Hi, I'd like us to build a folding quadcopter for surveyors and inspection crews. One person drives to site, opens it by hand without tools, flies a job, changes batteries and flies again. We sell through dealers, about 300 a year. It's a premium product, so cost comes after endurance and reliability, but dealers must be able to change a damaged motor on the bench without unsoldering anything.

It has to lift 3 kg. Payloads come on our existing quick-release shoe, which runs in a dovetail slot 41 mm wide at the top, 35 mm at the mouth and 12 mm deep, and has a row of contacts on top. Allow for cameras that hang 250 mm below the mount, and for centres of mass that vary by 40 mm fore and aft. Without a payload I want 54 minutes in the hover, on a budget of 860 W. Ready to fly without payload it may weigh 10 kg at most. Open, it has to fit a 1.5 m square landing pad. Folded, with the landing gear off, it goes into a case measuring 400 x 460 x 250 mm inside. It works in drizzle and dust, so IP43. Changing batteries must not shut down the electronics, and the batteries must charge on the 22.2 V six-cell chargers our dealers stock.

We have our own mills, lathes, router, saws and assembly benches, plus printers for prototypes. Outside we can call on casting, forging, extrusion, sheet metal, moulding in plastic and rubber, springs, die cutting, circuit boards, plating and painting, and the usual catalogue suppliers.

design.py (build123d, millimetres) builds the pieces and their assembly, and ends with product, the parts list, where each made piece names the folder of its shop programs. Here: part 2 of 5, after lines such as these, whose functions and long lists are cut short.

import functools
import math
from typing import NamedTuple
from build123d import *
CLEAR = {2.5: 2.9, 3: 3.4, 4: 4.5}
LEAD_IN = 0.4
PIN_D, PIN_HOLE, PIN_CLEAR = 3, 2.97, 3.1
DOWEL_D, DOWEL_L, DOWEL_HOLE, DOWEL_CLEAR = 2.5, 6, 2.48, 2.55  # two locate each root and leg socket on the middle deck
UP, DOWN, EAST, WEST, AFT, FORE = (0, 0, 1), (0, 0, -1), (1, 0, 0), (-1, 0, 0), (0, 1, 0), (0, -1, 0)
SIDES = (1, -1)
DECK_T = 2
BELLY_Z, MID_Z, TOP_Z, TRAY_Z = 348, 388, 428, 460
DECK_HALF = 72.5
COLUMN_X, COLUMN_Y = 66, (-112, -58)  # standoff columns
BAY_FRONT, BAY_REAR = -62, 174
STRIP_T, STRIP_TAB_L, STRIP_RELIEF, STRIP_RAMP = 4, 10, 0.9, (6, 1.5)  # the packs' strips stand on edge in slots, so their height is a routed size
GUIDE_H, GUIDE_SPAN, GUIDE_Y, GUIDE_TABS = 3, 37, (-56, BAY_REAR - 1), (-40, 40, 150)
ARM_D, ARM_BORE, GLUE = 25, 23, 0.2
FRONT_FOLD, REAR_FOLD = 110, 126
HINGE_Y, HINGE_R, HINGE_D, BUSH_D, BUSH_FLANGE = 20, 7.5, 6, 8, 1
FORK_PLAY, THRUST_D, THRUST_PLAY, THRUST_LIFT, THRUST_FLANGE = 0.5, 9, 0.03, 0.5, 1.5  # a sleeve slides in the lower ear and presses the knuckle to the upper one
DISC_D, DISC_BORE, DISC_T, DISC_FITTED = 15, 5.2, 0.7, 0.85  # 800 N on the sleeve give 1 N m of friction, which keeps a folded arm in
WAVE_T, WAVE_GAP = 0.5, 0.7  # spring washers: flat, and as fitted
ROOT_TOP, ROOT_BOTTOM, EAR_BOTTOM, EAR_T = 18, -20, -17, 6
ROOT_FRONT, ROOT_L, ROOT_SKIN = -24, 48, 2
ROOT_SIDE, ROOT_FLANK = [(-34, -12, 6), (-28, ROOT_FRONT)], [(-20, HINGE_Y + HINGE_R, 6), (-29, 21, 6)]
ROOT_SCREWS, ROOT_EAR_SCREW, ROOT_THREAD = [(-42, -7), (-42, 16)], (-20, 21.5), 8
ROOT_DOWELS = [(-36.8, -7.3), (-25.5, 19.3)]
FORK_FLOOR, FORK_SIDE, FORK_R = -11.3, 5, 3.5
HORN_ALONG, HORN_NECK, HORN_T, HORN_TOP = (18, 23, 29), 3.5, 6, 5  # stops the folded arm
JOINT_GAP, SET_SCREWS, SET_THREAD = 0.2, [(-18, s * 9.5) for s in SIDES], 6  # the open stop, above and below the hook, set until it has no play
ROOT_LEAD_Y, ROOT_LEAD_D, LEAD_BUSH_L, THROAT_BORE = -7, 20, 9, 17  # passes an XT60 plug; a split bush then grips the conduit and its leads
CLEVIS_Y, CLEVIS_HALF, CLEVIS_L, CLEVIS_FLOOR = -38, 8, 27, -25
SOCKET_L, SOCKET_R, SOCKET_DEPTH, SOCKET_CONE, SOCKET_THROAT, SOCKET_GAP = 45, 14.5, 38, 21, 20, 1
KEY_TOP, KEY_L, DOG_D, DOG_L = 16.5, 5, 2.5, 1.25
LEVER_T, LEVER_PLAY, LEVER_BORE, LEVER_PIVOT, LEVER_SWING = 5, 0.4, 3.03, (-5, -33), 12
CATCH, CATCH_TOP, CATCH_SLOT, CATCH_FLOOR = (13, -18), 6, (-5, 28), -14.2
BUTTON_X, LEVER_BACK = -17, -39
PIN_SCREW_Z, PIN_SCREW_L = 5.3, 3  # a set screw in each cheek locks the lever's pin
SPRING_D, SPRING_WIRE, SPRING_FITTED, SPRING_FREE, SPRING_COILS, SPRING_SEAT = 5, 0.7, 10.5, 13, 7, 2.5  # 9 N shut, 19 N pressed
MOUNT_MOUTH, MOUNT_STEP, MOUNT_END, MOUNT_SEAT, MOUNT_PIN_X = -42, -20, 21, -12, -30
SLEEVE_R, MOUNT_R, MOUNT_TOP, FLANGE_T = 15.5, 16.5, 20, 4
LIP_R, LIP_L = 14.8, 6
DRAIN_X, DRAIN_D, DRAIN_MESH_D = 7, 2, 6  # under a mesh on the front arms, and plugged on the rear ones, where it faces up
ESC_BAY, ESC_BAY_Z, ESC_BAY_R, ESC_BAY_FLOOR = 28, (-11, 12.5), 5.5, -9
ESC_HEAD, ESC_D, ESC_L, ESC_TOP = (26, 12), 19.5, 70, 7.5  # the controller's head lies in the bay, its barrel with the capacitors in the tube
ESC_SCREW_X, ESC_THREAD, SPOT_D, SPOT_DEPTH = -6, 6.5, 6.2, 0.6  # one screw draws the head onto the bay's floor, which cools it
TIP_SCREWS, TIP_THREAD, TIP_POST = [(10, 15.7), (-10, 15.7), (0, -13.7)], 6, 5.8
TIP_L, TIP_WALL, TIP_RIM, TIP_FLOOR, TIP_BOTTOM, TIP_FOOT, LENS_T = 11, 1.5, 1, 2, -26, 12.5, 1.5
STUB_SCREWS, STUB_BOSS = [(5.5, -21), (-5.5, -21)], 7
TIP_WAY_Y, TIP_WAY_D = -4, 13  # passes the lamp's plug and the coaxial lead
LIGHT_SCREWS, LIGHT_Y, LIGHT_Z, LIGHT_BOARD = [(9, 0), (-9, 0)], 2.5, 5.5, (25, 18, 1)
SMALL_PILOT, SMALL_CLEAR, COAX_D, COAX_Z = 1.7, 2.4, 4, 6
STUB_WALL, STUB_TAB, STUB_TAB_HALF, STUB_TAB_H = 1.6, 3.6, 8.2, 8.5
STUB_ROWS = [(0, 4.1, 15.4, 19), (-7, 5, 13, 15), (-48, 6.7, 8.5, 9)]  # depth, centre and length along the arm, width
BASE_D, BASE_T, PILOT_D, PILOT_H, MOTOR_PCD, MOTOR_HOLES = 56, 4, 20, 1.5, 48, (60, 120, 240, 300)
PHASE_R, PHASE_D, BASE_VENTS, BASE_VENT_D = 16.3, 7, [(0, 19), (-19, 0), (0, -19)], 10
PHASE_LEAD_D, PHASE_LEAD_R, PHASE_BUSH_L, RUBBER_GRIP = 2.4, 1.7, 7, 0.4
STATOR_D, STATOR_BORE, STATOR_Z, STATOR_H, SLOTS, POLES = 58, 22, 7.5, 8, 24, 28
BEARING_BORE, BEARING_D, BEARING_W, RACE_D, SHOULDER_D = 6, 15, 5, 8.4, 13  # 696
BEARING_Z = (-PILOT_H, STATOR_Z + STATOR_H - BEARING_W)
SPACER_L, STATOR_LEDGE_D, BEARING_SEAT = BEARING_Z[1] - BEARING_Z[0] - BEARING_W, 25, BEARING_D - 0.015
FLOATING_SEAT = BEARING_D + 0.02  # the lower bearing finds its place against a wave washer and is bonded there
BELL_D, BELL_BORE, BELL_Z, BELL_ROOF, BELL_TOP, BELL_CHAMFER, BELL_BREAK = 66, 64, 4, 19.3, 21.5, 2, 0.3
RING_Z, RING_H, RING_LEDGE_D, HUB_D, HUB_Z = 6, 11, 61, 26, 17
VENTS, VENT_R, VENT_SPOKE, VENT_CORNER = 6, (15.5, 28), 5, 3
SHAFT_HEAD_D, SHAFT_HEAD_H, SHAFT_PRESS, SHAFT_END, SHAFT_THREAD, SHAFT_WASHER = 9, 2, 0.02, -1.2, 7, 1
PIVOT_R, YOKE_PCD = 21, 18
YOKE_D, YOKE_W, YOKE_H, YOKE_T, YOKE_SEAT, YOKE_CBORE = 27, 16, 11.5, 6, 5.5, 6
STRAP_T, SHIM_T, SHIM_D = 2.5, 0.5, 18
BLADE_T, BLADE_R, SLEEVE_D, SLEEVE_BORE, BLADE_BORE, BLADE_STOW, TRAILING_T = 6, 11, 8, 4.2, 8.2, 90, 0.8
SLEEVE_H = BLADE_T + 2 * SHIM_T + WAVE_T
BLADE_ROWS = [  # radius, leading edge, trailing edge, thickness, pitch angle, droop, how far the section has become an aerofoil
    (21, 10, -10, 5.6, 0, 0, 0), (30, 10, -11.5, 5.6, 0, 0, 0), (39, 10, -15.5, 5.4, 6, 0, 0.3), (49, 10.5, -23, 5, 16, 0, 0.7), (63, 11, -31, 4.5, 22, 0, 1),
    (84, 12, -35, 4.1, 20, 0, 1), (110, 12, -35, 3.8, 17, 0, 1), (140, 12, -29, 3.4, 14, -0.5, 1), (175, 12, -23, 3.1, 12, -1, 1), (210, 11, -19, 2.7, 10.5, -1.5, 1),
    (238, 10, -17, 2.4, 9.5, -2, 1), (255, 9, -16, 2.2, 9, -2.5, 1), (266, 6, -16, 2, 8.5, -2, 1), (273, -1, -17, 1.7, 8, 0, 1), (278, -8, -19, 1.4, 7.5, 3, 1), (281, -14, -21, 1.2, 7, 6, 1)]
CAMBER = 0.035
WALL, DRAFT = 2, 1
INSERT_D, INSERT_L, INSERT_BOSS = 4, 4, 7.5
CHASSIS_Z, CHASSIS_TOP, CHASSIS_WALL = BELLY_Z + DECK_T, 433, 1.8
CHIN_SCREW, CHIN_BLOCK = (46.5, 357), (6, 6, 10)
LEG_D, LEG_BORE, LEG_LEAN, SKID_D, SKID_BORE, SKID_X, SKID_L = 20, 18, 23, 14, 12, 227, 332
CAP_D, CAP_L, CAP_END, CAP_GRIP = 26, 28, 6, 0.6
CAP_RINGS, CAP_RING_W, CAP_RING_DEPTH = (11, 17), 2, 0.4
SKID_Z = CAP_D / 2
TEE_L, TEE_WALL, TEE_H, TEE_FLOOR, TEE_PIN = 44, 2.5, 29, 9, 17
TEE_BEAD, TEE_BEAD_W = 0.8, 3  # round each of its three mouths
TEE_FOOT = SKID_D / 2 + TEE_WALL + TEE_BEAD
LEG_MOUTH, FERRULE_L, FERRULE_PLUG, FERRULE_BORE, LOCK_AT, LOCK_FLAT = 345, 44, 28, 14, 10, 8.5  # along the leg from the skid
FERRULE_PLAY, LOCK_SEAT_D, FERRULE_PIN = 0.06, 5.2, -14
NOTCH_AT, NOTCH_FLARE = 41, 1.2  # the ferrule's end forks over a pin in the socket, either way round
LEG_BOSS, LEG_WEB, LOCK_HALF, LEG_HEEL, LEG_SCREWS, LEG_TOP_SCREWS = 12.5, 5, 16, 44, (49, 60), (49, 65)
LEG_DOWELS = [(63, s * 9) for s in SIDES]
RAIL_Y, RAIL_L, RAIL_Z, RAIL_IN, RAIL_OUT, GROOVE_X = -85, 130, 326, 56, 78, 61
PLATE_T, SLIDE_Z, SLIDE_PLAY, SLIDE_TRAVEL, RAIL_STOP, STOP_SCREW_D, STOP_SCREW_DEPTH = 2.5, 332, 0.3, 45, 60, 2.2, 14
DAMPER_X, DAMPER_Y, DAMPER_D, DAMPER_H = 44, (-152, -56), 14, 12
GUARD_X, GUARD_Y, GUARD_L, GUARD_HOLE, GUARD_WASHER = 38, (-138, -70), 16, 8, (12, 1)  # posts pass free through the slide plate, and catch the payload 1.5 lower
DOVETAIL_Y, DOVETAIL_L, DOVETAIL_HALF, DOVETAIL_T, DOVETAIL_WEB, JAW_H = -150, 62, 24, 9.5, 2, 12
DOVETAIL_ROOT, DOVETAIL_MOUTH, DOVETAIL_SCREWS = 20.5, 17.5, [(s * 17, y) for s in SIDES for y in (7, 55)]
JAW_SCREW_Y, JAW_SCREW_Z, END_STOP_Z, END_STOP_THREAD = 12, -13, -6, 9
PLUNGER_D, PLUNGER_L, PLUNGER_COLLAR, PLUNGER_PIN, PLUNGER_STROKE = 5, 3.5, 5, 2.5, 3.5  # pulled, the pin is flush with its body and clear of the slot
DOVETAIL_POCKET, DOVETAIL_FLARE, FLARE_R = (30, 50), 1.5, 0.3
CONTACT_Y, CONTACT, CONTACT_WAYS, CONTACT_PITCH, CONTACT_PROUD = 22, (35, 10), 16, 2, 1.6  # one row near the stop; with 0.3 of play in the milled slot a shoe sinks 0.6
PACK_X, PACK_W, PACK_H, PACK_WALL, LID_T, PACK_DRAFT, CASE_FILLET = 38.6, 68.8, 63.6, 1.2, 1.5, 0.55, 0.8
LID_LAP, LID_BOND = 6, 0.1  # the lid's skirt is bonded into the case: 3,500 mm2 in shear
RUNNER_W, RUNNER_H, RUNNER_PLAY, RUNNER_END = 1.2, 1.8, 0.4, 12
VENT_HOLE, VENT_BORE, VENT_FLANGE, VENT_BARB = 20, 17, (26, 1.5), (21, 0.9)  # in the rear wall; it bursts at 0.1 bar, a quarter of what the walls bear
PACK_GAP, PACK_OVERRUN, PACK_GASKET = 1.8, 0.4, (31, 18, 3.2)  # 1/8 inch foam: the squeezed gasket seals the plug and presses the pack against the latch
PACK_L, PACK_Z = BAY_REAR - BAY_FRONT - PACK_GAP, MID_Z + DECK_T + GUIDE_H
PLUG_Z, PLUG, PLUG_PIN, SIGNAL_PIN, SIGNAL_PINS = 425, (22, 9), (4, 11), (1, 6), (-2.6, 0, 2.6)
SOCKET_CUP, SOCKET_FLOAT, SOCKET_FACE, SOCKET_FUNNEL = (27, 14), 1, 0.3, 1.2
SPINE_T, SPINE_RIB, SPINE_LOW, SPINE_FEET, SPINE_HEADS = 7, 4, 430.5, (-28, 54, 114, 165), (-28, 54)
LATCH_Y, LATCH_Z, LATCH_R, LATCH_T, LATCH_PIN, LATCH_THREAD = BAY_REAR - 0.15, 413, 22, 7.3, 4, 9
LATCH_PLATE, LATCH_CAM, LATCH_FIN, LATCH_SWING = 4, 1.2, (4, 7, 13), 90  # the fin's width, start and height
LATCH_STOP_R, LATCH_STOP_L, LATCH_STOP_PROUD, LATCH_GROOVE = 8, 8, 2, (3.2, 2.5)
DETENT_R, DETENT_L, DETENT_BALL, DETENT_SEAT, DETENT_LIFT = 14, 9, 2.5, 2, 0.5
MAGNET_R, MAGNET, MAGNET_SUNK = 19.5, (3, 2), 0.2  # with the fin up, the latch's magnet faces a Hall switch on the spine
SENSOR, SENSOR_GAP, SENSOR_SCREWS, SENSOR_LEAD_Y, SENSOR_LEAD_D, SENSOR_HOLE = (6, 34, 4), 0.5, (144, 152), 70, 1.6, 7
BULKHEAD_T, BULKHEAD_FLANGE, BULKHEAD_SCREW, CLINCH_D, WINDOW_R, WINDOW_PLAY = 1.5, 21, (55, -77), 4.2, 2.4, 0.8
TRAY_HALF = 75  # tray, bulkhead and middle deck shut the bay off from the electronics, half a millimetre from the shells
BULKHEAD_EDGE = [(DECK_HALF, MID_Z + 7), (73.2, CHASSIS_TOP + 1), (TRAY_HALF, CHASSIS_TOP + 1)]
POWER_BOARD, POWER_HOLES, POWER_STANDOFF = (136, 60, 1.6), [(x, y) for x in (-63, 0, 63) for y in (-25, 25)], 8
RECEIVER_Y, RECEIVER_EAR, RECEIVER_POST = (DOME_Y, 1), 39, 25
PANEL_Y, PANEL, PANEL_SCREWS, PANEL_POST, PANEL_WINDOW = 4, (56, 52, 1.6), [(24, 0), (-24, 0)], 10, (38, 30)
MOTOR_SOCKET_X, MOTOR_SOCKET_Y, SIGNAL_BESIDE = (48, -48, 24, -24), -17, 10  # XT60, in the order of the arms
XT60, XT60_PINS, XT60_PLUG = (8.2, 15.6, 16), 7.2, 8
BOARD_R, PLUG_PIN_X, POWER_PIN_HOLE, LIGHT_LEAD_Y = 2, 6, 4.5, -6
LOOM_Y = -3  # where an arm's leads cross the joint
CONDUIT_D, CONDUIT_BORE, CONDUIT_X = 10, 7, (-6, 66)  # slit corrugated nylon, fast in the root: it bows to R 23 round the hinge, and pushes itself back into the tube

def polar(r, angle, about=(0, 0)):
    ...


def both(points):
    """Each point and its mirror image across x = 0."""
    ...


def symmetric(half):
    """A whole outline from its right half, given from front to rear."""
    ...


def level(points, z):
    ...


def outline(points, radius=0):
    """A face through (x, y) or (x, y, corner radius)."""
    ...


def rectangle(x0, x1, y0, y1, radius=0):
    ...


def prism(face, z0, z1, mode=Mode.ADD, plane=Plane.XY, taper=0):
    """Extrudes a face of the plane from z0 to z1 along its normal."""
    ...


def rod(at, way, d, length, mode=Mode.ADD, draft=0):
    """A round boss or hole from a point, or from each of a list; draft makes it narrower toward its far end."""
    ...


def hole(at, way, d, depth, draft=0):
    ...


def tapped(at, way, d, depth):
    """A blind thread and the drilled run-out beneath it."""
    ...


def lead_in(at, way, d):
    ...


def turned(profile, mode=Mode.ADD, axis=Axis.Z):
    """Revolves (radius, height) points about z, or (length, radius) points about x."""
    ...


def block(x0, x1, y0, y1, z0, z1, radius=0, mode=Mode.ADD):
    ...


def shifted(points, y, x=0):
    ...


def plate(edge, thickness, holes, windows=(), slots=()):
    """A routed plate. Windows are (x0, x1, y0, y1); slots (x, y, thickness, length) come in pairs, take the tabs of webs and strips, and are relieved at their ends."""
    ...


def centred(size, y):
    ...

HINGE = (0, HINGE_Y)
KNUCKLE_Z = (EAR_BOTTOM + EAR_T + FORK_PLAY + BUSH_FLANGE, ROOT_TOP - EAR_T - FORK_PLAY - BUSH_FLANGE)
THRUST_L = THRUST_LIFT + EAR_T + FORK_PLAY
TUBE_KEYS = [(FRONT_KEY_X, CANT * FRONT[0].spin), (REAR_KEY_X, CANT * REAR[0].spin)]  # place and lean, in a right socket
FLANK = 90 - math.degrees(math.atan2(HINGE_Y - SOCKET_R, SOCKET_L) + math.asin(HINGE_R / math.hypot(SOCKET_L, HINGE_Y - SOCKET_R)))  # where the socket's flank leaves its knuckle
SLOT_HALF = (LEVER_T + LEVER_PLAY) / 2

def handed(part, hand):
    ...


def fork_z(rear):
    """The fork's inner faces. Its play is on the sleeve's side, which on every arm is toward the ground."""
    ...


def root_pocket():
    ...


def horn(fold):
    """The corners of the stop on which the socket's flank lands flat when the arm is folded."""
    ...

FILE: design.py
@functools.cache
def arm_root(rear):
    fold, lean = REAR_FOLD if rear else FRONT_FOLD, 180 - REAR_FOLD
    toe = (0, HINGE_Y - HINGE_R / math.cos(math.radians(lean)), 5.5)
    nose = (HINGE_R * math.tan(math.radians(90 - lean / 2)), HINGE_Y + HINGE_R, HINGE_R)
    with BuildPart() as root:
        for flank, z0, z1 in ((horn(fold), ROOT_BOTTOM, HORN_TOP), (ROOT_FLANK, HORN_TOP, ROOT_TOP)):
            prism(outline([(0, ROOT_FRONT), toe, nose, *flank, (-ROOT_L, flank[-1][1], 4), (-ROOT_L, ROOT_SIDE[0][1], 4), *ROOT_SIDE]), z0, z1)
        prism(outline([(0, ROOT_FRONT), (0, CLEVIS_Y, 3), (-CLEVIS_L, CLEVIS_Y, 3), (-28, ROOT_FRONT)]), -CLEVIS_HALF, CLEVIS_HALF)
        prism(outline([(20, FORK_SIDE), (20, 60), (FORK_FLOOR, 60), (FORK_FLOOR, FORK_SIDE, 4.5)]), ROOT_BOTTOM, EAR_BOTTOM, Mode.SUBTRACT)
        prism(root_pocket(), ROOT_BOTTOM, ROOT_TOP - ROOT_SKIN, Mode.SUBTRACT)
        prism(rectangle(FORK_SIDE, 36, *fork_z(rear), FORK_R), FORK_FLOOR, 20, Mode.SUBTRACT, Plane.YZ)
        block(-40, 1, CLEVIS_Y - 1, CLEVIS_FLOOR, -SLOT_HALF, SLOT_HALF, mode=Mode.SUBTRACT)
        hole((BUTTON_X, CLEVIS_FLOOR, 0), AFT, SPRING_D + 0.2, SPRING_SEAT)
        hole((0, ROOT_LEAD_Y, 0), WEST, ROOT_LEAD_D, 9)
        for z, way, sleeved in ((ROOT_TOP, DOWN, rear), (EAR_BOTTOM, UP, not rear)):
            hole((*HINGE, z), way, THRUST_D if sleeved else HINGE_D, EAR_T + 1)
            lead_in((*HINGE, z), way, THRUST_D if sleeved else HINGE_D)
        hole((*LEVER_PIVOT, CLEVIS_HALF), DOWN, PIN_HOLE, 2 * CLEVIS_HALF)
        tapped([(LEVER_PIVOT[0], CLEVIS_Y, s * PIN_SCREW_Z) for s in SIDES], AFT, 2.5, LEVER_PIVOT[1] - CLEVIS_Y)
        tapped(level(ROOT_SCREWS, ROOT_TOP), DOWN, 4, ROOT_THREAD)
        tapped(level([*ROOT_SCREWS, ROOT_EAR_SCREW], ROOT_BOTTOM), UP, 4, ROOT_THREAD)
        hole(level(ROOT_DOWELS, ROOT_BOTTOM), UP, DOWEL_HOLE, DOWEL_L)
    return root.part


def make_front_right_root():
    return handed(arm_root(rear=False), 1)


def make_front_left_root():
    return handed(arm_root(rear=False), -1)


def make_rear_right_root():
    return handed(arm_root(rear=True), 1)


def make_rear_left_root():
    return handed(arm_root(rear=True), -1)


@functools.cache
def arm_socket():
    lean = 180 - REAR_FOLD
    relief = (0, HINGE_Y - (HINGE_R + SOCKET_GAP) / math.cos(math.radians(lean)))
    with BuildPart() as socket:
        with BuildSketch(Plane.XY.offset(-SOCKET_R)) as body:
            add(outline([(JOINT_GAP, ROOT_FRONT), (SOCKET_L, -SOCKET_R), (SOCKET_L, SOCKET_R), polar(HINGE_R, FLANK, HINGE), (JOINT_GAP, HINGE_Y)]))
            with Locations(HINGE):
                Circle(HINGE_R)
            fillet(body.vertices().sort_by_distance((0, HINGE_Y - HINGE_R, 0))[0], 5.5)
        extrude(amount=SOCKET_R + ROOT_TOP)
        prism(outline([(HINGE_R, ROOT_TOP), (SOCKET_L, SOCKET_R), (SOCKET_L, ROOT_TOP)]), -40, 40, Mode.SUBTRACT, Plane.XZ)
        turned([(-10, 0), (SOCKET_L, 0), (SOCKET_L, SOCKET_R), (-10, SOCKET_R + (SOCKET_L + 10) * math.tan(math.radians(SOCKET_CONE)))], Mode.INTERSECT, Axis.X)
        for z0, z1 in ((KNUCKLE_Z[1], ROOT_TOP), (-SOCKET_R, KNUCKLE_Z[0])):
            prism(outline([polar(-5, lean, relief), polar(40, lean, relief), (-20, 40), (-20, 0)]), z0, z1, Mode.SUBTRACT)
        hole((SOCKET_L, 0, 0), WEST, ARM_D + GLUE, SOCKET_DEPTH)
        lead_in((SOCKET_L, 0, 0), WEST, ARM_D + GLUE)
        hole((SOCKET_L, 0, 0), WEST, SOCKET_THROAT, SOCKET_L + 2)
        hole((*HINGE, ROOT_TOP), DOWN, BUSH_D, 40)
        prism(rectangle(*CATCH_SLOT, -SLOT_HALF, SLOT_HALF, SLOT_HALF - 0.1), -CATCH_FLOOR, 40, Mode.SUBTRACT, Plane.XZ)
        hole((*CATCH, -SOCKET_R), UP, PIN_HOLE, SOCKET_R + CATCH_TOP + 2)
        tapped([(JOINT_GAP, y, z) for y, z in SET_SCREWS], EAST, 4, SET_THREAD)
        for x, cant in TUBE_KEYS:
            hole((x, 0, 0), (0, *polar(1, 90 + cant)), 4, ROOT_TOP)
    return socket.part


def make_right_arm_socket():
    return handed(arm_socket(), 1)


def make_left_arm_socket():
    return handed(arm_socket(), -1)


def make_hinge_sleeve():
    bore, r = (HINGE_D + 0.1) / 2, (THRUST_D - THRUST_PLAY) / 2
    with BuildPart() as sleeve:
        turned([(bore, -THRUST_L), (r - LEAD_IN, -THRUST_L), (r, LEAD_IN - THRUST_L), (r, 0), (DISC_D / 2, 0), (DISC_D / 2, THRUST_FLANGE), (bore, THRUST_FLANGE)])
    return sleeve.part


def make_latch_lever():
    """The hook's face is square to the line from the pivot to the catch pin, so the arm's pull can't lift it."""
    run = Vector(CATCH) - Vector(LEVER_PIVOT)
    along, across, face = run.normalized(), Vector(-run.Y, run.X).normalized(), run.length + PIN_D / 2 + 0.02

    def hook(a, b, r=0):
        p = Vector(LEVER_PIVOT) + along * a + across * b
        return p.X, p.Y, r

    def toe(x):
        """Lies on the floor of the clevis when the lever is pressed."""
        p = Vector(LEVER_PIVOT) + (Vector(x, CLEVIS_FLOOR) - Vector(LEVER_PIVOT)).rotate(Axis.Z, LEVER_SWING)
        return p.X, p.Y, 0.5

    tail = LEVER_PIVOT[1]
    with BuildPart() as lever:
        prism(outline([(-22, tail, 1.5), toe(-22.5), toe(-26), (-CLEVIS_L, LEVER_BACK, 1.5), (6, LEVER_BACK, 3), (16, -28.5, 4), (43, -20.5, 2), (43, -15.5, 1), (24, -19.5, 3), hook(30, -2.5, 2), hook(face + 1.5, 1.5, 0.5),
                       hook(face, 1.5), hook(face, -2.5, 1.5), hook(15, -2.5, 3), (1, CLEVIS_FLOOR), (-3, CLEVIS_FLOOR), (-12, tail, 2)]), -LEVER_T / 2, LEVER_T / 2)
        hole((*LEVER_PIVOT, LEVER_T), DOWN, LEVER_BORE, 2 * LEVER_T)
        hole((BUTTON_X, LEVER_BACK, 0), AFT, 2.5, tail - LEVER_BACK)
    return lever.part


def make_latch_spring():
    return tube(SPRING_D, SPRING_D - 2 * SPRING_WIRE, SPRING_FITTED)


# ---------------------------------------------------------------- Motor mount and arm tip

MOTOR_SCREWS = [polar(MOTOR_PCD / 2, angle) for angle in MOTOR_HOLES]


def make_motor_mount():
    """The slot for the phase leads is open to the tip, so that the motor comes off with its leads and plug."""
    with BuildPart() as mount:
        with BuildSketch(Plane.YZ.offset(MOUNT_STEP)):
            Circle(MOUNT_R)
            Rectangle(2 * MOUNT_R, MOUNT_TOP, align=(Align.CENTER, Align.MIN))
        extrude(amount=MOUNT_END - MOUNT_STEP)
        with BuildSketch(Plane.XY.offset(MOUNT_TOP - FLANGE_T)):
            Circle(BASE_D / 2)
            add(rectangle(MOUNT_STEP, MOUNT_END, -BASE_D, BASE_D), mode=Mode.INTERSECT)
        extrude(amount=FLANGE_T)
        rod((MOUNT_STEP, 0, 0), WEST, 2 * SLEEVE_R, MOUNT_STEP - MOUNT_MOUTH - LIP_L)
        rod((MOUNT_MOUTH, 0, 0), EAST, 2 * LIP_R, LIP_L)
        hole((MOUNT_MOUTH, 0, 0), EAST, ARM_D + GLUE, MOUNT_SEAT - MOUNT_MOUTH)
        lead_in((MOUNT_MOUTH, 0, 0), EAST, ARM_D + GLUE)
        hole((MOUNT_MOUTH, 0, 0), EAST, SOCKET_THROAT, -MOUNT_MOUTH)
        prism(rectangle(-ESC_BAY / 2, ESC_BAY / 2, *ESC_BAY_Z, ESC_BAY_R), ESC_BAY_FLOOR, MOUNT_END, Mode.SUBTRACT, Plane.YZ)
        hole((0, 0, MOUNT_TOP), DOWN, PILOT_D + 0.05, MOUNT_TOP - ESC_BAY_Z[1] - 1)
        lead_in((0, 0, MOUNT_TOP), DOWN, PILOT_D + 0.05)
        block(PHASE_R - PHASE_D / 2, MOUNT_END + PHASE_D, -PHASE_D / 2, PHASE_D / 2, 0, MOUNT_TOP, PHASE_D / 2 - 0.1, Mode.SUBTRACT)
        hole(level(MOTOR_SCREWS, MOUNT_TOP), DOWN, CLEAR[3], FLANGE_T)
        tapped([(MOUNT_END, y, z) for y, z in TIP_SCREWS], WEST, 2.5, TIP_THREAD)
        hole((MOUNT_PIN_X, -MOUNT_R, 0), AFT, 3, 2 * MOUNT_R)
        hole((DRAIN_X, 0, 0), DOWN, DRAIN_D, MOUNT_R)
        hole((ESC_SCREW_X, 0, 0), DOWN, CLEAR[3], MOUNT_R)
        hole([(x, 0, -MOUNT_R) for x in (ESC_SCREW_X, DRAIN_X)], UP, SPOT_D, SPOT_DEPTH)
    return mount.part


def tip_plan(inset):
    return outline(symmetric([(TIP_FOOT - inset, TIP_BOTTOM + inset, 6 - inset), (MOUNT_R - inset, -6, 20), (MOUNT_R - inset, MOUNT_TOP - 0.3 - inset, 3.5 - inset)]))


@functools.cache
def tip_skin():
    with BuildPart() as skin:
        prism(tip_plan(0), TIP_L, 0, taper=DRAFT)
    return skin.part


@functools.cache
def tip_room():
    with BuildPart() as room:
        prism(tip_plan(TIP_WALL), TIP_L - LENS_T, TIP_FLOOR, taper=DRAFT / 2)
        fillet(room.edges().group_by(Axis.Z)[0], TIP_WALL / 2)
        prism(tip_plan(TIP_RIM), TIP_L - LENS_T, TIP_L)
        for points, top in ((STUB_SCREWS, STUB_BOSS), (shifted(LIGHT_SCREWS, LIGHT_Y), LIGHT_Z)):
            hole(level(points, TIP_FLOOR), UP, 4.4, top - TIP_FLOOR, DRAFT)
            rod(level(points, top), DOWN, SMALL_PILOT + 0.05, top, draft=DRAFT / 2)
        hole(level(TIP_SCREWS, TIP_FLOOR), UP, TIP_POST, TIP_L - LENS_T - TIP_FLOOR, DRAFT)
        rod(level(TIP_SCREWS, 0), UP, CLEAR[2.5], TIP_L - LENS_T, draft=-0.6 * DRAFT)
        rod((0, TIP_WAY_Y, 0), UP, TIP_WAY_D, TIP_FLOOR)
    return room.part


def make_tip_housing():
    with BuildPart() as housing:
        add(tip_skin())
        add(tip_room(), mode=Mode.SUBTRACT)
        hole((0, TIP_BOTTOM - 1, COAX_Z), AFT, COAX_D, 4)
    return housing.part


def lens_dome(inset):
    with BuildPart() as dome:
        prism(rectangle(-13 + inset, 13 - inset, -10 + inset, 12 - inset, 7 - inset), LENS_T - 1.2 * inset, LENS_T + 3.5 - inset, taper=25)
        if inset:
            fillet(dome.edges().group_by(Axis.Z)[-1], LENS_T / 2)
    return dome.part


@functools.cache
def lens_skin():
    with BuildPart() as skin:
        prism(tip_plan(TIP_RIM + 0.1), 0, LENS_T)
        add(lens_dome(0))
        fillet(skin.faces().filter_by_position(Axis.Z, LENS_T, LENS_T)[0].inner_wires()[0].edges(), LENS_T / 2)
        hole(level(TIP_SCREWS, 0), UP, CLEAR[2.5], LENS_T)
    return skin.part


def make_light_lens():
    with BuildPart() as lens:
        add(lens_skin())
        add(lens_dome(LENS_T), mode=Mode.SUBTRACT)
    return lens.part


def stub_body(inset):
    """The outside, or the hollow, which leaves the wall solid under the tab."""
    with BuildPart() as body:
        loft([Pos(Z=max(z, STUB_ROWS[-1][0] + inset)) * rectangle(max(x - long / 2 + inset, 0 if inset else -STUB_TAB), x + long / 2 - inset, inset - wide / 2, wide / 2 - inset, 3 - inset) for z, x, long, wide in STUB_ROWS], ruled=True)
    return body.part


def stub_shell():
    with BuildPart() as shell:
        add(stub_body(0))
        add(stub_body(STUB_WALL), mode=Mode.SUBTRACT)
        prism(rectangle(-STUB_TAB, 0, -STUB_TAB_HALF, STUB_TAB_HALF, 0.5), 0, STUB_TAB_H, taper=DRAFT / 2)
    return shell.part


def make_antenna_stub():
    with BuildPart() as stub:
        add(stub_shell())
        for y, z in STUB_SCREWS:
            hole((1, y, z - TIP_BOTTOM), WEST, SMALL_CLEAR, STUB_TAB + 2)
    return stub.part


# ---------------------------------------------------------------- Motor and propeller


def make_motor_base():
    top, (low, high), seat = STATOR_Z + STATOR_H, BEARING_Z, BEARING_SEAT / 2
    floating, land = FLOATING_SEAT / 2, low + BEARING_W + WAVE_T
    with BuildPart() as base:
        turned([(floating + LEAD_IN, low), (PILOT_D / 2 - LEAD_IN, low), (PILOT_D / 2, low + LEAD_IN), (PILOT_D / 2, 0), (BASE_D / 2, 0), (BASE_D / 2, BASE_T), (STATOR_LEDGE_D / 2, BASE_T),
                (STATOR_LEDGE_D / 2, STATOR_Z), (STATOR_BORE / 2, STATOR_Z), (STATOR_BORE / 2, top - LEAD_IN), (STATOR_BORE / 2 - LEAD_IN, top), (seat + LEAD_IN, top), (seat, top - LEAD_IN),
                (seat, high), (SHOULDER_D / 2, high), (SHOULDER_D / 2, land), (floating, land), (floating, low + LEAD_IN)])
        hole(level(MOTOR_SCREWS, 0), UP, 3, BASE_T)
        hole((PHASE_R, 0, 0), UP, PHASE_D, BASE_T)
        hole(level(BASE_VENTS, 0), UP, BASE_VENT_D, BASE_T)
    return base.part


YOKE_SCREWS = [(0, s * YOKE_PCD / 2) for s in SIDES]


def make_motor_bell():
    rim, foot, seat = BELL_D / 2, STATOR_Z + STATOR_H, (BEARING_BORE - SHAFT_PRESS) / 2
    with BuildPart() as bell:
        turned([(seat, foot), (RACE_D / 2, foot), (RACE_D / 2, HUB_Z), (HUB_D / 2, HUB_Z), (HUB_D / 2, BELL_ROOF), (RING_LEDGE_D / 2, BELL_ROOF), (RING_LEDGE_D / 2, RING_Z + RING_H),
                (BELL_BORE / 2, RING_Z + RING_H), (BELL_BORE / 2, BELL_Z), (rim - BELL_BREAK, BELL_Z), (rim, BELL_Z + BELL_BREAK), (rim, BELL_TOP - BELL_CHAMFER), (rim - BELL_CHAMFER, BELL_TOP), (seat, BELL_TOP)])
        with BuildSketch(Plane.XY.offset(BELL_ROOF)) as vents:
            Circle(VENT_R[1])
            Circle(VENT_R[0], mode=Mode.SUBTRACT)
            with PolarLocations(VENT_R[0], VENTS):
                Rectangle(2 * VENT_R[0], VENT_SPOKE, mode=Mode.SUBTRACT)
            fillet(vents.vertices(), VENT_CORNER)
        extrude(amount=BELL_TOP - BELL_ROOF, mode=Mode.SUBTRACT)
        hole(level(YOKE_SCREWS, BELL_TOP), DOWN, 3, BELL_TOP - HUB_Z)
    return bell.part


def make_motor_shaft():
    run, top = BEARING_BORE / 2, BELL_TOP + SHAFT_HEAD_H
    with BuildPart() as shaft:
        turned([(0, SHAFT_END), (run - LEAD_IN, SHAFT_END), (run, SHAFT_END + LEAD_IN), (run, BELL_TOP), (SHAFT_HEAD_D / 2, BELL_TOP),
                (SHAFT_HEAD_D / 2, top - LEAD_IN), (SHAFT_HEAD_D / 2 - LEAD_IN, top), (0, top)])
        tapped((0, 0, SHAFT_END), UP, 3, SHAFT_THREAD)
    return shaft.part


def make_bearing_spacer():
    return tube(RACE_D, BEARING_BORE + 0.1, SPACER_L)


def make_propeller_yoke():
    with BuildPart() as yoke:
        with BuildSketch(Plane.XY.offset(YOKE_H - YOKE_T)) as bar:
            SlotCenterToCenter(2 * PIVOT_R, YOKE_W)
            Circle(YOKE_D / 2)
            fillet(bar.vertices().filter_by(lambda v: abs(v.X) < YOKE_D / 2), 5)
        extrude(amount=YOKE_T)
        rod((0, 0, 0), UP, YOKE_D, YOKE_H)
        hole((0, 0, 0), UP, SHAFT_HEAD_D + 0.05, YOKE_H)
        hole(level(YOKE_SCREWS, 0), UP, CLEAR[3], YOKE_H)
        hole(level(YOKE_SCREWS, YOKE_SEAT), UP, YOKE_CBORE, YOKE_H)
        hole(level(both([(PIVOT_R, 0)]), 0), UP, 4, YOKE_H)
    return yoke.part


def make_propeller_strap():
    with BuildPart() as strap:
        with BuildSketch():
            SlotCenterToCenter(2 * PIVOT_R, YOKE_W - 2)
            SlotOverall(PIVOT_R + 4, 5, mode=Mode.SUBTRACT)
            with GridLocations(2 * PIVOT_R, 0, 2, 1):
                Circle(CLEAR[4] / 2, mode=Mode.SUBTRACT)
        extrude(amount=STRAP_T)
    return strap.part


def make_blade_sleeve():
    return tube(SLEEVE_D, SLEEVE_BORE, SLEEVE_H)


def blade_points(row, side):
    """Points from the leading to the trailing edge of the upper face (1), the lower face (-1) or the camber line (0)."""
    radius, lead, trail, thick, pitch, droop, foil = row
    points = []
    for k in range(9):
        t = (1 - math.cos(math.pi * k / 8)) / 2
        aerofoil, slab = 2.6 * math.sqrt(t) * (1 - t), (1 - abs(2 * t - 1) ** 4) ** 0.5
        half = (foil * aerofoil + (1 - foil) * slab) * (thick - TRAILING_T / 2) / 2 + TRAILING_T * math.sqrt(t) / 2 * (0.6 + 0.4 * t)
        y = lead + (trail - lead) * t
        points.append(Vector(radius - PIVOT_R, y, y * math.tan(math.radians(pitch)) - droop + 4 * foil * CAMBER * (lead - trail) * t * (1 - t) + side * half))
    return points


@functools.cache
def blade():
    sections = []
    for row in BLADE_ROWS:
        rim = blade_points(row, 1)[::-1] + blade_points(row, -1)[1:]
        sections.append(Face(Wire([Edge.make_spline(rim, parameters=list(range(len(rim)))), Edge.make_line(rim[-1], rim[0])])))
    with BuildPart() as wing:
        loft(sections)
        Cylinder(BLADE_R, BLADE_T)
        Hole(BLADE_BORE / 2)
    return wing.part


def make_anticlockwise_blade():
    return handed(blade(), 1)


def make_clockwise_blade():
    return handed(blade(), -1)


# ---------------------------------------------------------------- Landing gear

LEG = Pos(SKID_X, 0, SKID_Z) * Rot(Y=-LEG_LEAN)  # the right leg, z up along its tube
LEGS = [LEG, Pos(-SKID_X, 0, SKID_Z) * Rot(Y=LEG_LEAN)]
KEY_AT = LEG_MOUTH + NOTCH_AT + 0.5
LEG_KEY = LEG * Pos(Z=KEY_AT)


def on_leg(across, along):
    p = (LEG * Pos(across, 0, along)).position
    return p.X, p.Z


def leg_at(across, z):
    """Where a line beside the leg's axis reaches a height."""
    lean = math.radians(LEG_LEAN)
    return SKID_X - (z - SKID_Z) * math.tan(lean) + across / math.cos(lean), z


def make_leg_socket():
    low, top = BELLY_Z + DECK_T, MID_Z
    mouth, axis = Plane(LEG * Pos(Z=LEG_MOUTH)).origin, Plane(LEG).z_dir
    x, z = on_leg(0, LEG_MOUTH + LOCK_AT)
    with BuildPart() as socket:
        prism(outline([(LEG_HEEL, low), (*leg_at(-LEG_BOSS, low), 4.5), on_leg(-LEG_BOSS, LEG_MOUTH), on_leg(LEG_BOSS, LEG_MOUTH), leg_at(LEG_BOSS, top), (LEG_HEEL, top)]), -LEG_WEB, LEG_WEB, plane=Plane.XZ)
        prism(outline([on_leg(-LEG_BOSS, LEG_MOUTH), on_leg(LEG_BOSS, LEG_MOUTH), leg_at(LEG_BOSS, top), leg_at(-LEG_BOSS, top)]), -LEG_BOSS, LEG_BOSS, plane=Plane.XZ)
        rod((x, -LOCK_HALF, z), AFT, 12, 2 * LOCK_HALF)
        hole((x, -LOCK_HALF, z), AFT, 5, 2 * LOCK_HALF)
        hole(mouth, axis, LEG_D, FERRULE_L)
        lead_in(mouth, axis, LEG_D)
        tapped([(at, 0, top) for at in LEG_TOP_SCREWS], DOWN, 4, ROOT_THREAD)
        tapped([(at, 0, low) for at in LEG_SCREWS], UP, 4, ROOT_THREAD)
        hole(level(LEG_DOWELS, top), DOWN, DOWEL_HOLE, DOWEL_L)
        hole(LEG_KEY.position + (0, -LEG_BOSS, 0), AFT, PIN_HOLE, 2 * LEG_BOSS)
    return socket.part

def make_leg_ferrule():
    r, plug = (LEG_D - FERRULE_PLAY) / 2, (LEG_BORE - GLUE) / 2
    with BuildPart() as ferrule:
        turned([(FERRULE_BORE / 2, -FERRULE_PLUG), (plug - LEAD_IN, -FERRULE_PLUG), (plug, LEAD_IN - FERRULE_PLUG), (plug, 0), (r, 0), (r, FERRULE_L - 1), (r - 1, FERRULE_L), (FERRULE_BORE / 2, FERRULE_L)])
        for s in SIDES:
            hole((0, s * r, LOCK_AT), (0, -s, 0), LOCK_SEAT_D, r - LOCK_FLAT)
        hole([(0, -r, z) for z in (FERRULE_PIN, NOTCH_AT)], AFT, PIN_CLEAR, 2 * r)
        prism(outline(symmetric([(PIN_CLEAR / 2, NOTCH_AT), (PIN_CLEAR / 2, FERRULE_L - NOTCH_FLARE), (PIN_CLEAR / 2 + NOTCH_FLARE, FERRULE_L)])), -r, r, Mode.SUBTRACT, Plane.XZ)
    return ferrule.part


@functools.cache
def tee_skin():
    neck = LEG_D / 2 + TEE_WALL
    with BuildPart() as skin:
        turned([(0, 0), (SKID_D / 2 + 1, 0), (neck, TEE_FLOOR + 1), (neck, TEE_H), (0, TEE_H)])
        rod((0, -TEE_L / 2, 0), AFT, SKID_D + 2 * TEE_WALL, TEE_L)
        for at, way, d in (((0, 0, TEE_H), DOWN, LEG_D), ((0, TEE_L / 2, 0), FORE, SKID_D), ((0, -TEE_L / 2, 0), AFT, SKID_D)):
            rod(at, way, d + 2 * (TEE_WALL + TEE_BEAD), TEE_BEAD_W, draft=10)
        prism(rectangle(-2, 2, -4, 4, 1), -SKID_D / 2, -TEE_FOOT, taper=10)  # the gate's pad
    return skin.part


def tee_bores():
    """For the leg and for each half of the skid, widening toward their mouths."""
    bores = []
    for at, way, d, depth in (((0, 0, TEE_FLOOR), UP, LEG_D, TEE_H - TEE_FLOOR), ((0, 0, 0), AFT, SKID_D, TEE_L / 2), ((0, 0, 0), FORE, SKID_D, TEE_L / 2)):
        with BuildPart() as bore:
            rod(at, way, d + 0.1, depth, draft=-DRAFT / 2)
        bores.append(bore.part)
    return bores


def tee_shell():
    with BuildPart() as shell:
        add(tee_skin())
        add(tee_bores(), mode=Mode.SUBTRACT)
    return shell.part


def make_skid_tee():
    with BuildPart() as tee:
        add(tee_shell())
        hole((0, -TEE_L / 2, TEE_PIN), AFT, PIN_CLEAR, TEE_L)
    return tee.part


@functools.cache
def cap_skin():
    with BuildPart() as skin:
        turned([(0, 0), (CAP_D / 2 - 3, 0), (CAP_D / 2, 6, 3), (CAP_D / 2, CAP_L, 6), (0, CAP_L)])
        for z in CAP_RINGS:
            turned([(CAP_D / 2, z - CAP_RING_W / 2), (CAP_D / 2, z + CAP_RING_W / 2), (CAP_D / 2 - CAP_RING_DEPTH, z)], Mode.SUBTRACT)
    return skin.part


def make_skid_cap():
    with BuildPart() as cap:
        add(cap_skin())
        hole((0, 0, 0), UP, SKID_D - CAP_GRIP, CAP_L - CAP_END)
    return cap.part


# ---------------------------------------------------------------- Payload carriage

DAMPERS = both([(DAMPER_X, y) for y in DAMPER_Y])
GUARDS = both([(GUARD_X, y) for y in GUARD_Y])
SLIDE_HOLES, HANGER_HOLES = {CLEAR[3]: DAMPERS}, {CLEAR[3]: DAMPERS + GUARDS + shifted(DOVETAIL_SCREWS, DOVETAIL_Y)}
SLIDE_MID, STOP_X = SLIDE_Z + PLATE_T / 2, (RAIL_IN + GROOVE_X) / 2
GROOVE_Z = (SLIDE_Z, SLIDE_Z + PLATE_T + SLIDE_PLAY)
RAIL_SECTION = [(RAIL_IN, RAIL_Z + 2), (RAIL_IN, GROOVE_Z[0]), (GROOVE_X, GROOVE_Z[0]), (GROOVE_X, GROOVE_Z[1]), (RAIL_IN, GROOVE_Z[1]), (RAIL_IN, GROOVE_Z[1] + 4), (GROOVE_X, GROOVE_Z[1] + 4),
                (GROOVE_X, BELLY_Z), (RAIL_OUT - 7, BELLY_Z), (RAIL_OUT, GROOVE_Z[1] + 3), (RAIL_OUT, RAIL_Z), (GROOVE_X, RAIL_Z), (GROOVE_X, RAIL_Z + 2)]


def make_payload_rail():
    with BuildPart() as rail:
        prism(outline(RAIL_SECTION), -RAIL_L / 2, RAIL_L / 2, plane=Plane.XZ)
        for y in COLUMN_Y:
            hole((COLUMN_X, y - RAIL_Y, RAIL_Z), UP, CLEAR[3], BELLY_Z - RAIL_Z)
        for s in SIDES:
            hole((STOP_X, s * RAIL_STOP, RAIL_Z), UP, SMALL_PILOT, STOP_SCREW_DEPTH)
        hole((RAIL_OUT, 0, SLIDE_MID), WEST, 4, RAIL_OUT - RAIL_IN)
    return rail.part


def lobes(reach, waist):
    """The front and rear ends of a carriage plate, with a pointed lobe round each isolator."""
    (front, rear), x = DAMPER_Y, DAMPER_X
    return [(x - 20, front + waist), (x, front - reach, 6)], [(x, rear + reach, 6), (x - 20, rear - waist)]


def make_slide_plate():
    front, rear = lobes(16, 5)
    free = RAIL_STOP - STOP_SCREW_D / 2
    y0, y1, side, ear = RAIL_Y - free, RAIL_Y + free - SLIDE_TRAVEL, RAIL_IN - 0.5, GROOVE_X - SLIDE_PLAY
    edge = outline(symmetric([*front, (side, DAMPER_Y[0] - 3), (side, y0, 1.5), (ear, y0, 1), (ear, y1, 1), (side, y1, 1.5), (side, DAMPER_Y[1] + 3), *rear]), 3)
    return plate(edge, PLATE_T, SLIDE_HOLES | {GUARD_HOLE: GUARDS}, [(-32, 32, -132, -76)])


def make_hanging_plate():
    front, rear = lobes(20, 4)
    edge = outline(symmetric([*front, (DAMPER_X + 19, DAMPER_Y[0]), (DAMPER_X - 4, DAMPER_Y[0] + 24, 8), (DAMPER_X - 4, DAMPER_Y[1] - 24, 8), (DAMPER_X + 19, DAMPER_Y[1]), *rear]), 3)
    return plate(edge, PLATE_T, HANGER_HOLES, [centred((24, 16), DOVETAIL_Y + CONTACT_Y)])


def dovetail_section(stock=0):
    """As milled, or as extruded, with stock on the slot's flanks and roof."""
    return symmetric([(DOVETAIL_HALF, 0), (DOVETAIL_HALF, JAW_SCREW_Z - 3), (DOVETAIL_MOUTH + 2, -DOVETAIL_T - JAW_H), (DOVETAIL_MOUTH - stock, -DOVETAIL_T - JAW_H), (DOVETAIL_ROOT - stock, -DOVETAIL_T - stock)])


def dovetail_slot(grown):
    """The corners of the slot's section, grown all round and carried on past the jaws."""
    lean, depth = math.atan2(DOVETAIL_ROOT - DOVETAIL_MOUTH, JAW_H), JAW_H + 5
    root = DOVETAIL_ROOT + grown / math.cos(lean)
    return symmetric([(root - depth * math.tan(lean), -DOVETAIL_T - depth, 0), (root + grown * math.tan(lean), grown - DOVETAIL_T, grown + FLARE_R)])


def make_dovetail():
    with BuildPart() as dovetail:
        prism(outline(dovetail_section()), 0, -DOVETAIL_L, plane=Plane.XZ)
        loft([Plane.XZ.offset(DOVETAIL_FLARE - grown - DOVETAIL_L) * outline(dovetail_slot(grown)) for grown in (-0.2, DOVETAIL_FLARE)], ruled=True, mode=Mode.SUBTRACT)
        block(-DOVETAIL_ROOT, DOVETAIL_ROOT, *DOVETAIL_POCKET, DOVETAIL_WEB - DOVETAIL_T, 0, 4.5, Mode.SUBTRACT)
        block(*centred((CONTACT[0] + 0.2, CONTACT[1] + 0.2), CONTACT_Y), -DOVETAIL_T, 0, 2.6, Mode.SUBTRACT)
        hole(level(DOVETAIL_SCREWS, 0), DOWN, 3, DOVETAIL_T)
        tapped((0, 0, END_STOP_Z), AFT, 4, END_STOP_THREAD)
        for s, d in zip(SIDES, (4, PLUNGER_D)):
            hole((0, JAW_SCREW_Y, JAW_SCREW_Z), (s, 0, 0), d, DOVETAIL_HALF)
    return dovetail.part


# ---------------------------------------------------------------- Battery bay and packs

CASE_H = PACK_H - LID_T
RUNNER_X = (GUIDE_SPAN - STRIP_T) / 2 - RUNNER_PLAY
VENT = Pos(0, PACK_L, CASE_H) * Rot(X=-90 - PACK_DRAFT) * Pos(Y=CASE_H / 2)  # on the rear wall, z pointing out


def pack_plan(inset):
    return rectangle(inset - PACK_W / 2, PACK_W / 2 - inset, inset, PACK_L - inset, 4 - inset)


@functools.cache
def case_skin():
    with BuildPart() as skin:
        prism(pack_plan(0), CASE_H, 0, taper=PACK_DRAFT)
        for s in SIDES:
            inner, outer, nose = s * (RUNNER_X - RUNNER_W), s * RUNNER_X, s * (RUNNER_X - RUNNER_W / 2)
            prism(outline([(inner, RUNNER_END), (nose, RUNNER_END), (outer, 1.5 * RUNNER_END), (outer, PACK_L - RUNNER_END), (inner, PACK_L - RUNNER_END)]), -RUNNER_H, 0)
        rod((0, PACK_L / 2, 0), DOWN, 4.5, RUNNER_H, draft=5)
    return skin.part


@functools.cache
def case_room():
    with BuildPart() as room:
        prism(pack_plan(PACK_WALL), CASE_H, LID_T, taper=PACK_DRAFT)
        fillet(room.edges().group_by(Axis.Z)[0], CASE_FILLET)
    return room.part


@functools.cache
def case_window(outside=1):
    with BuildPart() as window:
        prism(rectangle(*centred([side + GLUE for side in SOCKET_CUP], PLUG_Z - PACK_Z), 2), outside, -3, plane=Plane.XZ)
    return window.part


@functools.cache
def case_vent(outside=1):
    with BuildPart() as vent:
        rod((VENT * Pos(Z=-2 * PACK_WALL)).position, AFT, VENT_HOLE, 2 * PACK_WALL + outside)
    return vent.part


def make_battery_case():
    with BuildPart() as case:
        add(case_skin())
        add([case_room(), case_window(), case_vent()], mode=Mode.SUBTRACT)
    return case.part


def make_battery_lid():
    with BuildPart() as lid:
        prism(pack_plan(PACK_WALL + LID_BOND), 0, -LID_LAP, taper=PACK_DRAFT)
        prism(pack_plan(2 * PACK_WALL), 0, -LID_LAP, Mode.SUBTRACT, taper=-PACK_DRAFT)
        prism(pack_plan(0), 0, LID_T)
        block(-15, 15, PACK_OVERRUN - PACK_GAP, 5, 0, LID_T, 1)
        block(-15, 15, PACK_L - 5, PACK_L + 11, 0, LID_T, 3)
        block(-12, 12, PACK_L + 9.5, PACK_L + 11, -3, 0)
        for x in (-12, -4, 4, 12):
            prism(rectangle(x - 0.6, x + 0.6, PACK_L - 16, PACK_L + 9), LID_T, LID_T + 4, taper=DRAFT)
    return lid.part


PACK_GASKET_EDGES = [(PACK_GASKET[:2], 4), ([side + 1 for side in PLUG], WINDOW_R)]


def make_pack_gasket():
    (outer, outer_r), (inner, inner_r) = PACK_GASKET_EDGES
    with BuildPart() as gasket:
        with BuildSketch():
            RectangleRounded(*outer, outer_r)
            RectangleRounded(*inner, inner_r, mode=Mode.SUBTRACT)
        extrude(amount=PACK_GASKET[2])
    return gasket.part


def make_bay_spine():
    low, (y0, y1), rib = MID_Z + DECK_T, (SPINE_FEET[0] - 6, LATCH_Y), SPINE_RIB
    knee, post = SPINE_HEADS[1] + 6, 5
    with BuildPart() as spine:
        with BuildSketch(Plane.YZ):
            add(outline([(y0, low), (y1, low), (y1, SPINE_LOW), (SPINE_FEET[2], SPINE_LOW, 10), (knee, TRAY_Z), (y0, TRAY_Z)]))
            middle, a, b, c, d = sum(SPINE_HEADS) / 2, *SPINE_FEET
            for window in ([(a + post, low + rib), (middle - rib / 2, low + rib), (middle - rib / 2, TRAY_Z - rib), (a + post, TRAY_Z - rib)],
                           [(middle + rib / 2, low + rib), (b - post, low + rib), (b - post, TRAY_Z - rib), (middle + rib / 2, TRAY_Z - rib)],
                           [(b + post, low + rib), (c - post, low + rib), (c - post, SPINE_LOW - 2), (b + post, TRAY_Z - rib)],
                           [(c + post, low + rib), (d - post, low + rib), (d - post, SPINE_LOW - rib), (c + post, SPINE_LOW - rib)]):
                add(outline(window, 5.5), mode=Mode.SUBTRACT)
        extrude(amount=SPINE_T / 2, both=True)
        tapped([(0, y, low) for y in SPINE_FEET], UP, 4, ROOT_THREAD)
        tapped([(0, y, TRAY_Z) for y in SPINE_HEADS], DOWN, 4, ROOT_THREAD)
        tapped((0, y1, LATCH_Z), FORE, 3, LATCH_THREAD)
        tapped((0, y1, LATCH_Z + DETENT_R), FORE, 4, DETENT_L)
        hole((0, y1, LATCH_Z + LATCH_STOP_R), FORE, PIN_HOLE, LATCH_STOP_L)
        hole([(0, y, SPINE_LOW) for y in SENSOR_SCREWS], DOWN, 2.5, rib)
    return spine.part


DETENT_SEATS = [polar(DETENT_R, 90 + turn) for turn in (-LATCH_SWING, 0, LATCH_SWING)]
LATCH_ARC = LATCH_SWING - math.degrees((LATCH_GROOVE[0] - PIN_D) / 2 / LATCH_STOP_R)


def make_battery_latch():
    """A half disc. Fin up, it holds both packs; a quarter turn to either stop frees one and keeps the other. Its edge cams a pack home."""
    edge, (fin_w, fin_from, fin_h) = SPINE_T / 2, LATCH_FIN
    with BuildPart() as latch:
        with BuildSketch() as disc:
            Circle(LATCH_R)
            add(rectangle(-LATCH_R, LATCH_R, -edge, LATCH_R + 1), mode=Mode.INTERSECT)
            fillet(disc.vertices().group_by(Axis.Y)[0], 2)
        extrude(amount=LATCH_PLATE)
        block(-edge, edge, -edge, LATCH_R - 2, LATCH_PLATE, LATCH_T, 2)
        block(-fin_w / 2, fin_w / 2, fin_from, LATCH_R - 2, LATCH_T, fin_h, 1.5)
        prism(outline([(-edge, 0), (LATCH_CAM - edge, 0), (-edge, LATCH_CAM)]), -LATCH_R, LATCH_R, Mode.SUBTRACT, Plane.YZ)
        with BuildSketch():
            SlotArc(Edge.make_three_point_arc(*(polar(LATCH_STOP_R, 90 + turn) for turn in (-LATCH_ARC, 0, LATCH_ARC))), LATCH_GROOVE[0])
        extrude(amount=LATCH_GROOVE[1], mode=Mode.SUBTRACT)
        hole(level(DETENT_SEATS, 0), UP, DETENT_SEAT, 3 * DETENT_LIFT)
        hole((0, MAGNET_R, 0), UP, MAGNET[0] + GLUE / 2, MAGNET[1] + MAGNET_SUNK)
        hole((0, 0, 0), UP, LATCH_PIN + 0.1, LATCH_T)
    return latch.part


BULKHEAD_WINDOWS = [(s * PACK_X, 0, PLUG[0] + WINDOW_PLAY, PLUG[1] + WINDOW_PLAY) for s in SIDES]


def make_bulkhead():
    t, low, front = BULKHEAD_T, MID_Z + DECK_T, BAY_FRONT - BULKHEAD_FLANGE
    with BuildPart() as bulkhead:
        prism(outline([(front, low), (BAY_FRONT, low, 2 * t), (BAY_FRONT, TRAY_Z, 2 * t), (front, TRAY_Z), (front, TRAY_Z - t), (BAY_FRONT - t, TRAY_Z - t, t), (BAY_FRONT - t, low + t, t), (front, low + t)]),
              -TRAY_HALF, TRAY_HALF, plane=Plane.YZ)
        prism(outline(symmetric([(DECK_HALF, low), *BULKHEAD_EDGE, (TRAY_HALF, TRAY_Z)])), -BAY_FRONT, -front, Mode.INTERSECT, Plane.XZ)
        for x, z, w, h in BULKHEAD_WINDOWS:
            prism(rectangle(x - w / 2, x + w / 2, PLUG_Z + z - h / 2, PLUG_Z + z + h / 2, WINDOW_R), -BAY_FRONT, t - BAY_FRONT, Mode.SUBTRACT, Plane.XZ)
        hole([(x, BAY_FRONT, PLUG_Z + z) for x, z in POWER_HOLES], FORE, CLINCH_D, t)
        hole(level(both([BULKHEAD_SCREW]), low), UP, CLINCH_D, TRAY_Z - low)
    return bulkhead.part


def board(size, holes, d):
    with BuildPart() as pcb:
        with BuildSketch():
            RectangleRounded(size[0], size[1], BOARD_R)
            with Locations(*holes):
                Circle(d / 2, mode=Mode.SUBTRACT)
        extrude(amount=size[2])
    return pcb.part


def make_power_board():
    with BuildPart() as pcb:
        add(board(POWER_BOARD, POWER_HOLES, 3.2))
        with Locations(*both([(PACK_X + s * PLUG_PIN_X, 0) for s in SIDES]), *((x, MOTOR_SOCKET_Y + s * XT60_PINS / 2) for x in MOTOR_SOCKET_X for s in SIDES)):
            Hole(POWER_PIN_HOLE / 2)
    return pcb.part


def make_payload_board():
    return board(PANEL, PANEL_SCREWS, 3.2)


def make_light_board():
    return board(LIGHT_BOARD, LIGHT_SCREWS, 2.2)


def tube(outer, inner, length):
    with BuildPart() as ring:
        with BuildSketch():
            Circle(outer / 2)
            Circle(inner / 2, mode=Mode.SUBTRACT)
        extrude(amount=length)
    return ring.part


# ---------------------------------------------------------------- Bought parts

BUTTON_HEAD = {2.5: (4.7, 1.4, 1.5), 3: (5.7, 1.65, 2), 4: (7.6, 2.2, 2.5)}  # ISO 7380: diameter, height, key
TAPPING_HEAD = {2.2: (4.2, 1.8), 2.9: (5.5, 2.4)}
POST_AF, POST_THREAD, POST_STUD = 5, 8, 6
TRAY_POST = TRAY_Z - TOP_Z - DECK_T
ARM_TUBE_FROM = SOCKET_L - SOCKET_DEPTH
ESC_FACE, ANTENNA = ESC_BAY_FLOOR + ESC_HEAD[1], (0.8, 3, 30)
RECEIVER, RECEIVER_Z = (68, 16), TRAY_Z + DECK_T + RECEIVER_POST
CARRIER, CARRIER_FEET, COMPUTER, RADIO, LASER, BEACON = (84, 54, 11), 3, (70, 36, 16), (44, 60, 13), (38, 18, 18), (30, 16, 8)
RAIL_THUMB_L, LEG_THUMB_L, HINGE_THREAD = 20, 10, 11
HINGE_L = ROOT_TOP - EAR_BOTTOM  # the shoulder ends inside the sleeve; the lock nut is turned in until the disc spring has its height


def hexagon(af, z0, z1, mode=Mode.ADD):
    prism(outline([polar(af / math.sqrt(3), 60 * k) for k in range(6)]), z0, z1, mode)


def shank(d, length):
    turned([(0, 0), (d / 2, 0), (d / 2, 0.12 * d - length), (0.38 * d, -length), (0, -length)])


@functools.cache
def button_screw(d, length):
    across, high, key = BUTTON_HEAD[d]
    with BuildPart() as screw:
        turned([(0, 0), (across / 2, 0), (across / 2, 0.15 * high), (0.45 * across, 0.42 * high), (0.22 * across, high), (0, high)])
        shank(d, length)
        hexagon(key, 0.35 * high, high, Mode.SUBTRACT)
    return screw.part


@functools.cache
def cap_screw(length):
    with BuildPart() as screw:
        Cylinder(2.75, 3, align=(Align.CENTER, Align.CENTER, Align.MIN))
        shank(3, length)
        hexagon(2.5, 1.35, 3, Mode.SUBTRACT)
    return screw.part


@functools.cache
def tapping_screw(d, length):
    across, high = TAPPING_HEAD[d]
    with BuildPart() as screw:
        turned([(0, -length), (0.1 * d, -length), (d / 2, 0.8 * d - length), (d / 2, 0), (across / 2, 0), (across / 2, 0.55 * high), (across / 3, high), (0, high)])
        with Locations((0, 0, high)), PolarLocations(0, 2, angular_range=180):
            Box(across / 2, 0.6, high, mode=Mode.SUBTRACT)
    return screw.part


def shoulder_screw(d, length, thread_d, thread_l, head_d):
    head, r = head_d / 2, d / 2 - 0.015
    with BuildPart() as screw:
        turned([(0, 2.5), (head - 0.7, 2.5), (head, 1.8), (head, 0), (r, 0), (r, -length), (thread_d / 2, -length), (thread_d / 2, -length - thread_l), (0, -length - thread_l)])
        hexagon(d / 2, 0.3, 2.5, Mode.SUBTRACT)
    return screw.part


@functools.cache
def nut(d, af, high, collar=0):
    with BuildPart() as body:
        hexagon(af, 0, high)
        if collar:
            rod((0, 0, high), UP, af - 0.5, collar)
        hole((0, 0, 0), UP, d, high + collar)
    return body.part


@functools.cache
def flanged(bore, d, length, flange_d, flange_t):
    """A bush or clinch nut: the flange stands on z = 0, the rest points down."""
    with BuildPart() as body:
        turned([(bore / 2, -length), (d / 2, -length), (d / 2, 0), (flange_d / 2, 0), (flange_d / 2, flange_t), (bore / 2, flange_t)])
    return body.part


def make_disc_spring():
    """Its rim bears on the hinge sleeve's flange, its bore's edge on the nut."""
    bore, rim, land = DISC_BORE / 2, DISC_D / 2, 0.6
    with BuildPart() as spring:
        turned([(bore, DISC_FITTED - DISC_T), (rim - land, 0), (rim, 0), (rim, DISC_T), (bore + land, DISC_FITTED), (bore, DISC_FITTED)])
    return spring.part


def make_insert():
    with BuildPart() as insert:
        rod((0, 0, 0), DOWN, INSERT_D, INSERT_L)
        Hole(1.5)
    return insert.part


@functools.cache
def dowel(d, length):
    with BuildPart() as pin:
        Cylinder(d / 2, length, align=(Align.CENTER, Align.CENTER, Align.MIN))
        chamfer(pin.edges().filter_by(GeomType.CIRCLE), d / 10)
    return pin.part


@functools.cache
def standoff(length, stud=False):
    with BuildPart() as post:
        hexagon(POST_AF, 0, length)
        hole((0, 0, length), DOWN, 3, POST_THREAD if length > 2 * POST_THREAD else length)
        if stud:
            shank(3, POST_STUD)
        else:
            hole((0, 0, 0), UP, 3, POST_THREAD)
    return post.part


@functools.cache
def thumb_screw(d, length, knob):
    with BuildPart() as screw:
        turned([(0, -length), (d / 2, -length), (d / 2, 0), (d, 0), (d, 6), (knob / 2, 6), (knob / 2, 13, 1.5), (0, 13)])
        with Locations((0, 0, 10)), PolarLocations(knob / 2 + 1.2, 8):
            Cylinder(2.2, 9, mode=Mode.SUBTRACT)
    return screw.part


def arm_tube(reach, key_x):
    """Both ends are drilled in one jig."""
    with BuildPart() as arm:
        add(tube(ARM_D, ARM_BORE, reach + MOUNT_SEAT - ARM_TUBE_FROM))
        hole((0, -ARM_D, MOUNT_SEAT - MOUNT_PIN_X), AFT, PIN_CLEAR, 2 * ARM_D)
        hole((0, 0, reach + MOUNT_SEAT - key_x), EAST, DOG_D + 0.05, ARM_D)
    return arm.part


def make_leg_tube():
    with BuildPart() as leg:
        add(tube(LEG_D, LEG_BORE, LEG_MOUTH - TEE_FLOOR))
        hole([(0, -LEG_D, z - TEE_FLOOR) for z in (TEE_PIN, LEG_MOUTH + FERRULE_PIN)], AFT, PIN_CLEAR, 2 * LEG_D)
    return leg.part


def make_tube_screw():
    with BuildPart() as screw:
        shank(4, KEY_L - DOG_L)
        rod((0, 0, -KEY_L), UP, DOG_D, DOG_L)
        hexagon(2, -1.5, 0, Mode.SUBTRACT)
    return screw.part


def sealing_bush(d, length, leads, grip=RUBBER_GRIP):
    """A rubber plug for a hole of diameter d, with a hole (x, y, d) that grips each lead."""
    with BuildPart() as bush:
        with BuildSketch():
            Circle((d + grip) / 2)
            for x, y, bore in leads:
                with Locations((x, y)):
                    Circle(bore / 2, mode=Mode.SUBTRACT)
        extrude(amount=length)
    return bush.part


def make_lead_bush():
    """Its mouth grips the conduit's end, and the web behind that the leads."""
    at = (0, LOOM_Y - ROOT_LEAD_Y)
    with BuildPart() as bush:
        add(sealing_bush(ROOT_LEAD_D, LEAD_BUSH_L, [(*at, CONDUIT_BORE)]))
        hole((*at, 0), UP, CONDUIT_D, -CONDUIT_X[0])
    return bush.part


def make_throat_bush():
    bore, r, length = THROAT_BORE / 2, (SOCKET_THROAT - 0.05) / 2, 6
    with BuildPart() as bush:
        turned([(bore, 0, 1.2), (r, 0), (r, length), (bore, length, 1.2)])
    return bush.part


def make_chin_block():
    with BuildPart() as cube:
        block(*centred(CHIN_BLOCK, 0), 0, CHIN_BLOCK[2], 1)
        hole((0, 0, 0), UP, 3, 5)
        hole((0, -CHIN_BLOCK[1] / 2, CHIN_SCREW[1] - CHASSIS_Z), AFT, 3, CHIN_BLOCK[1])
    return cube.part
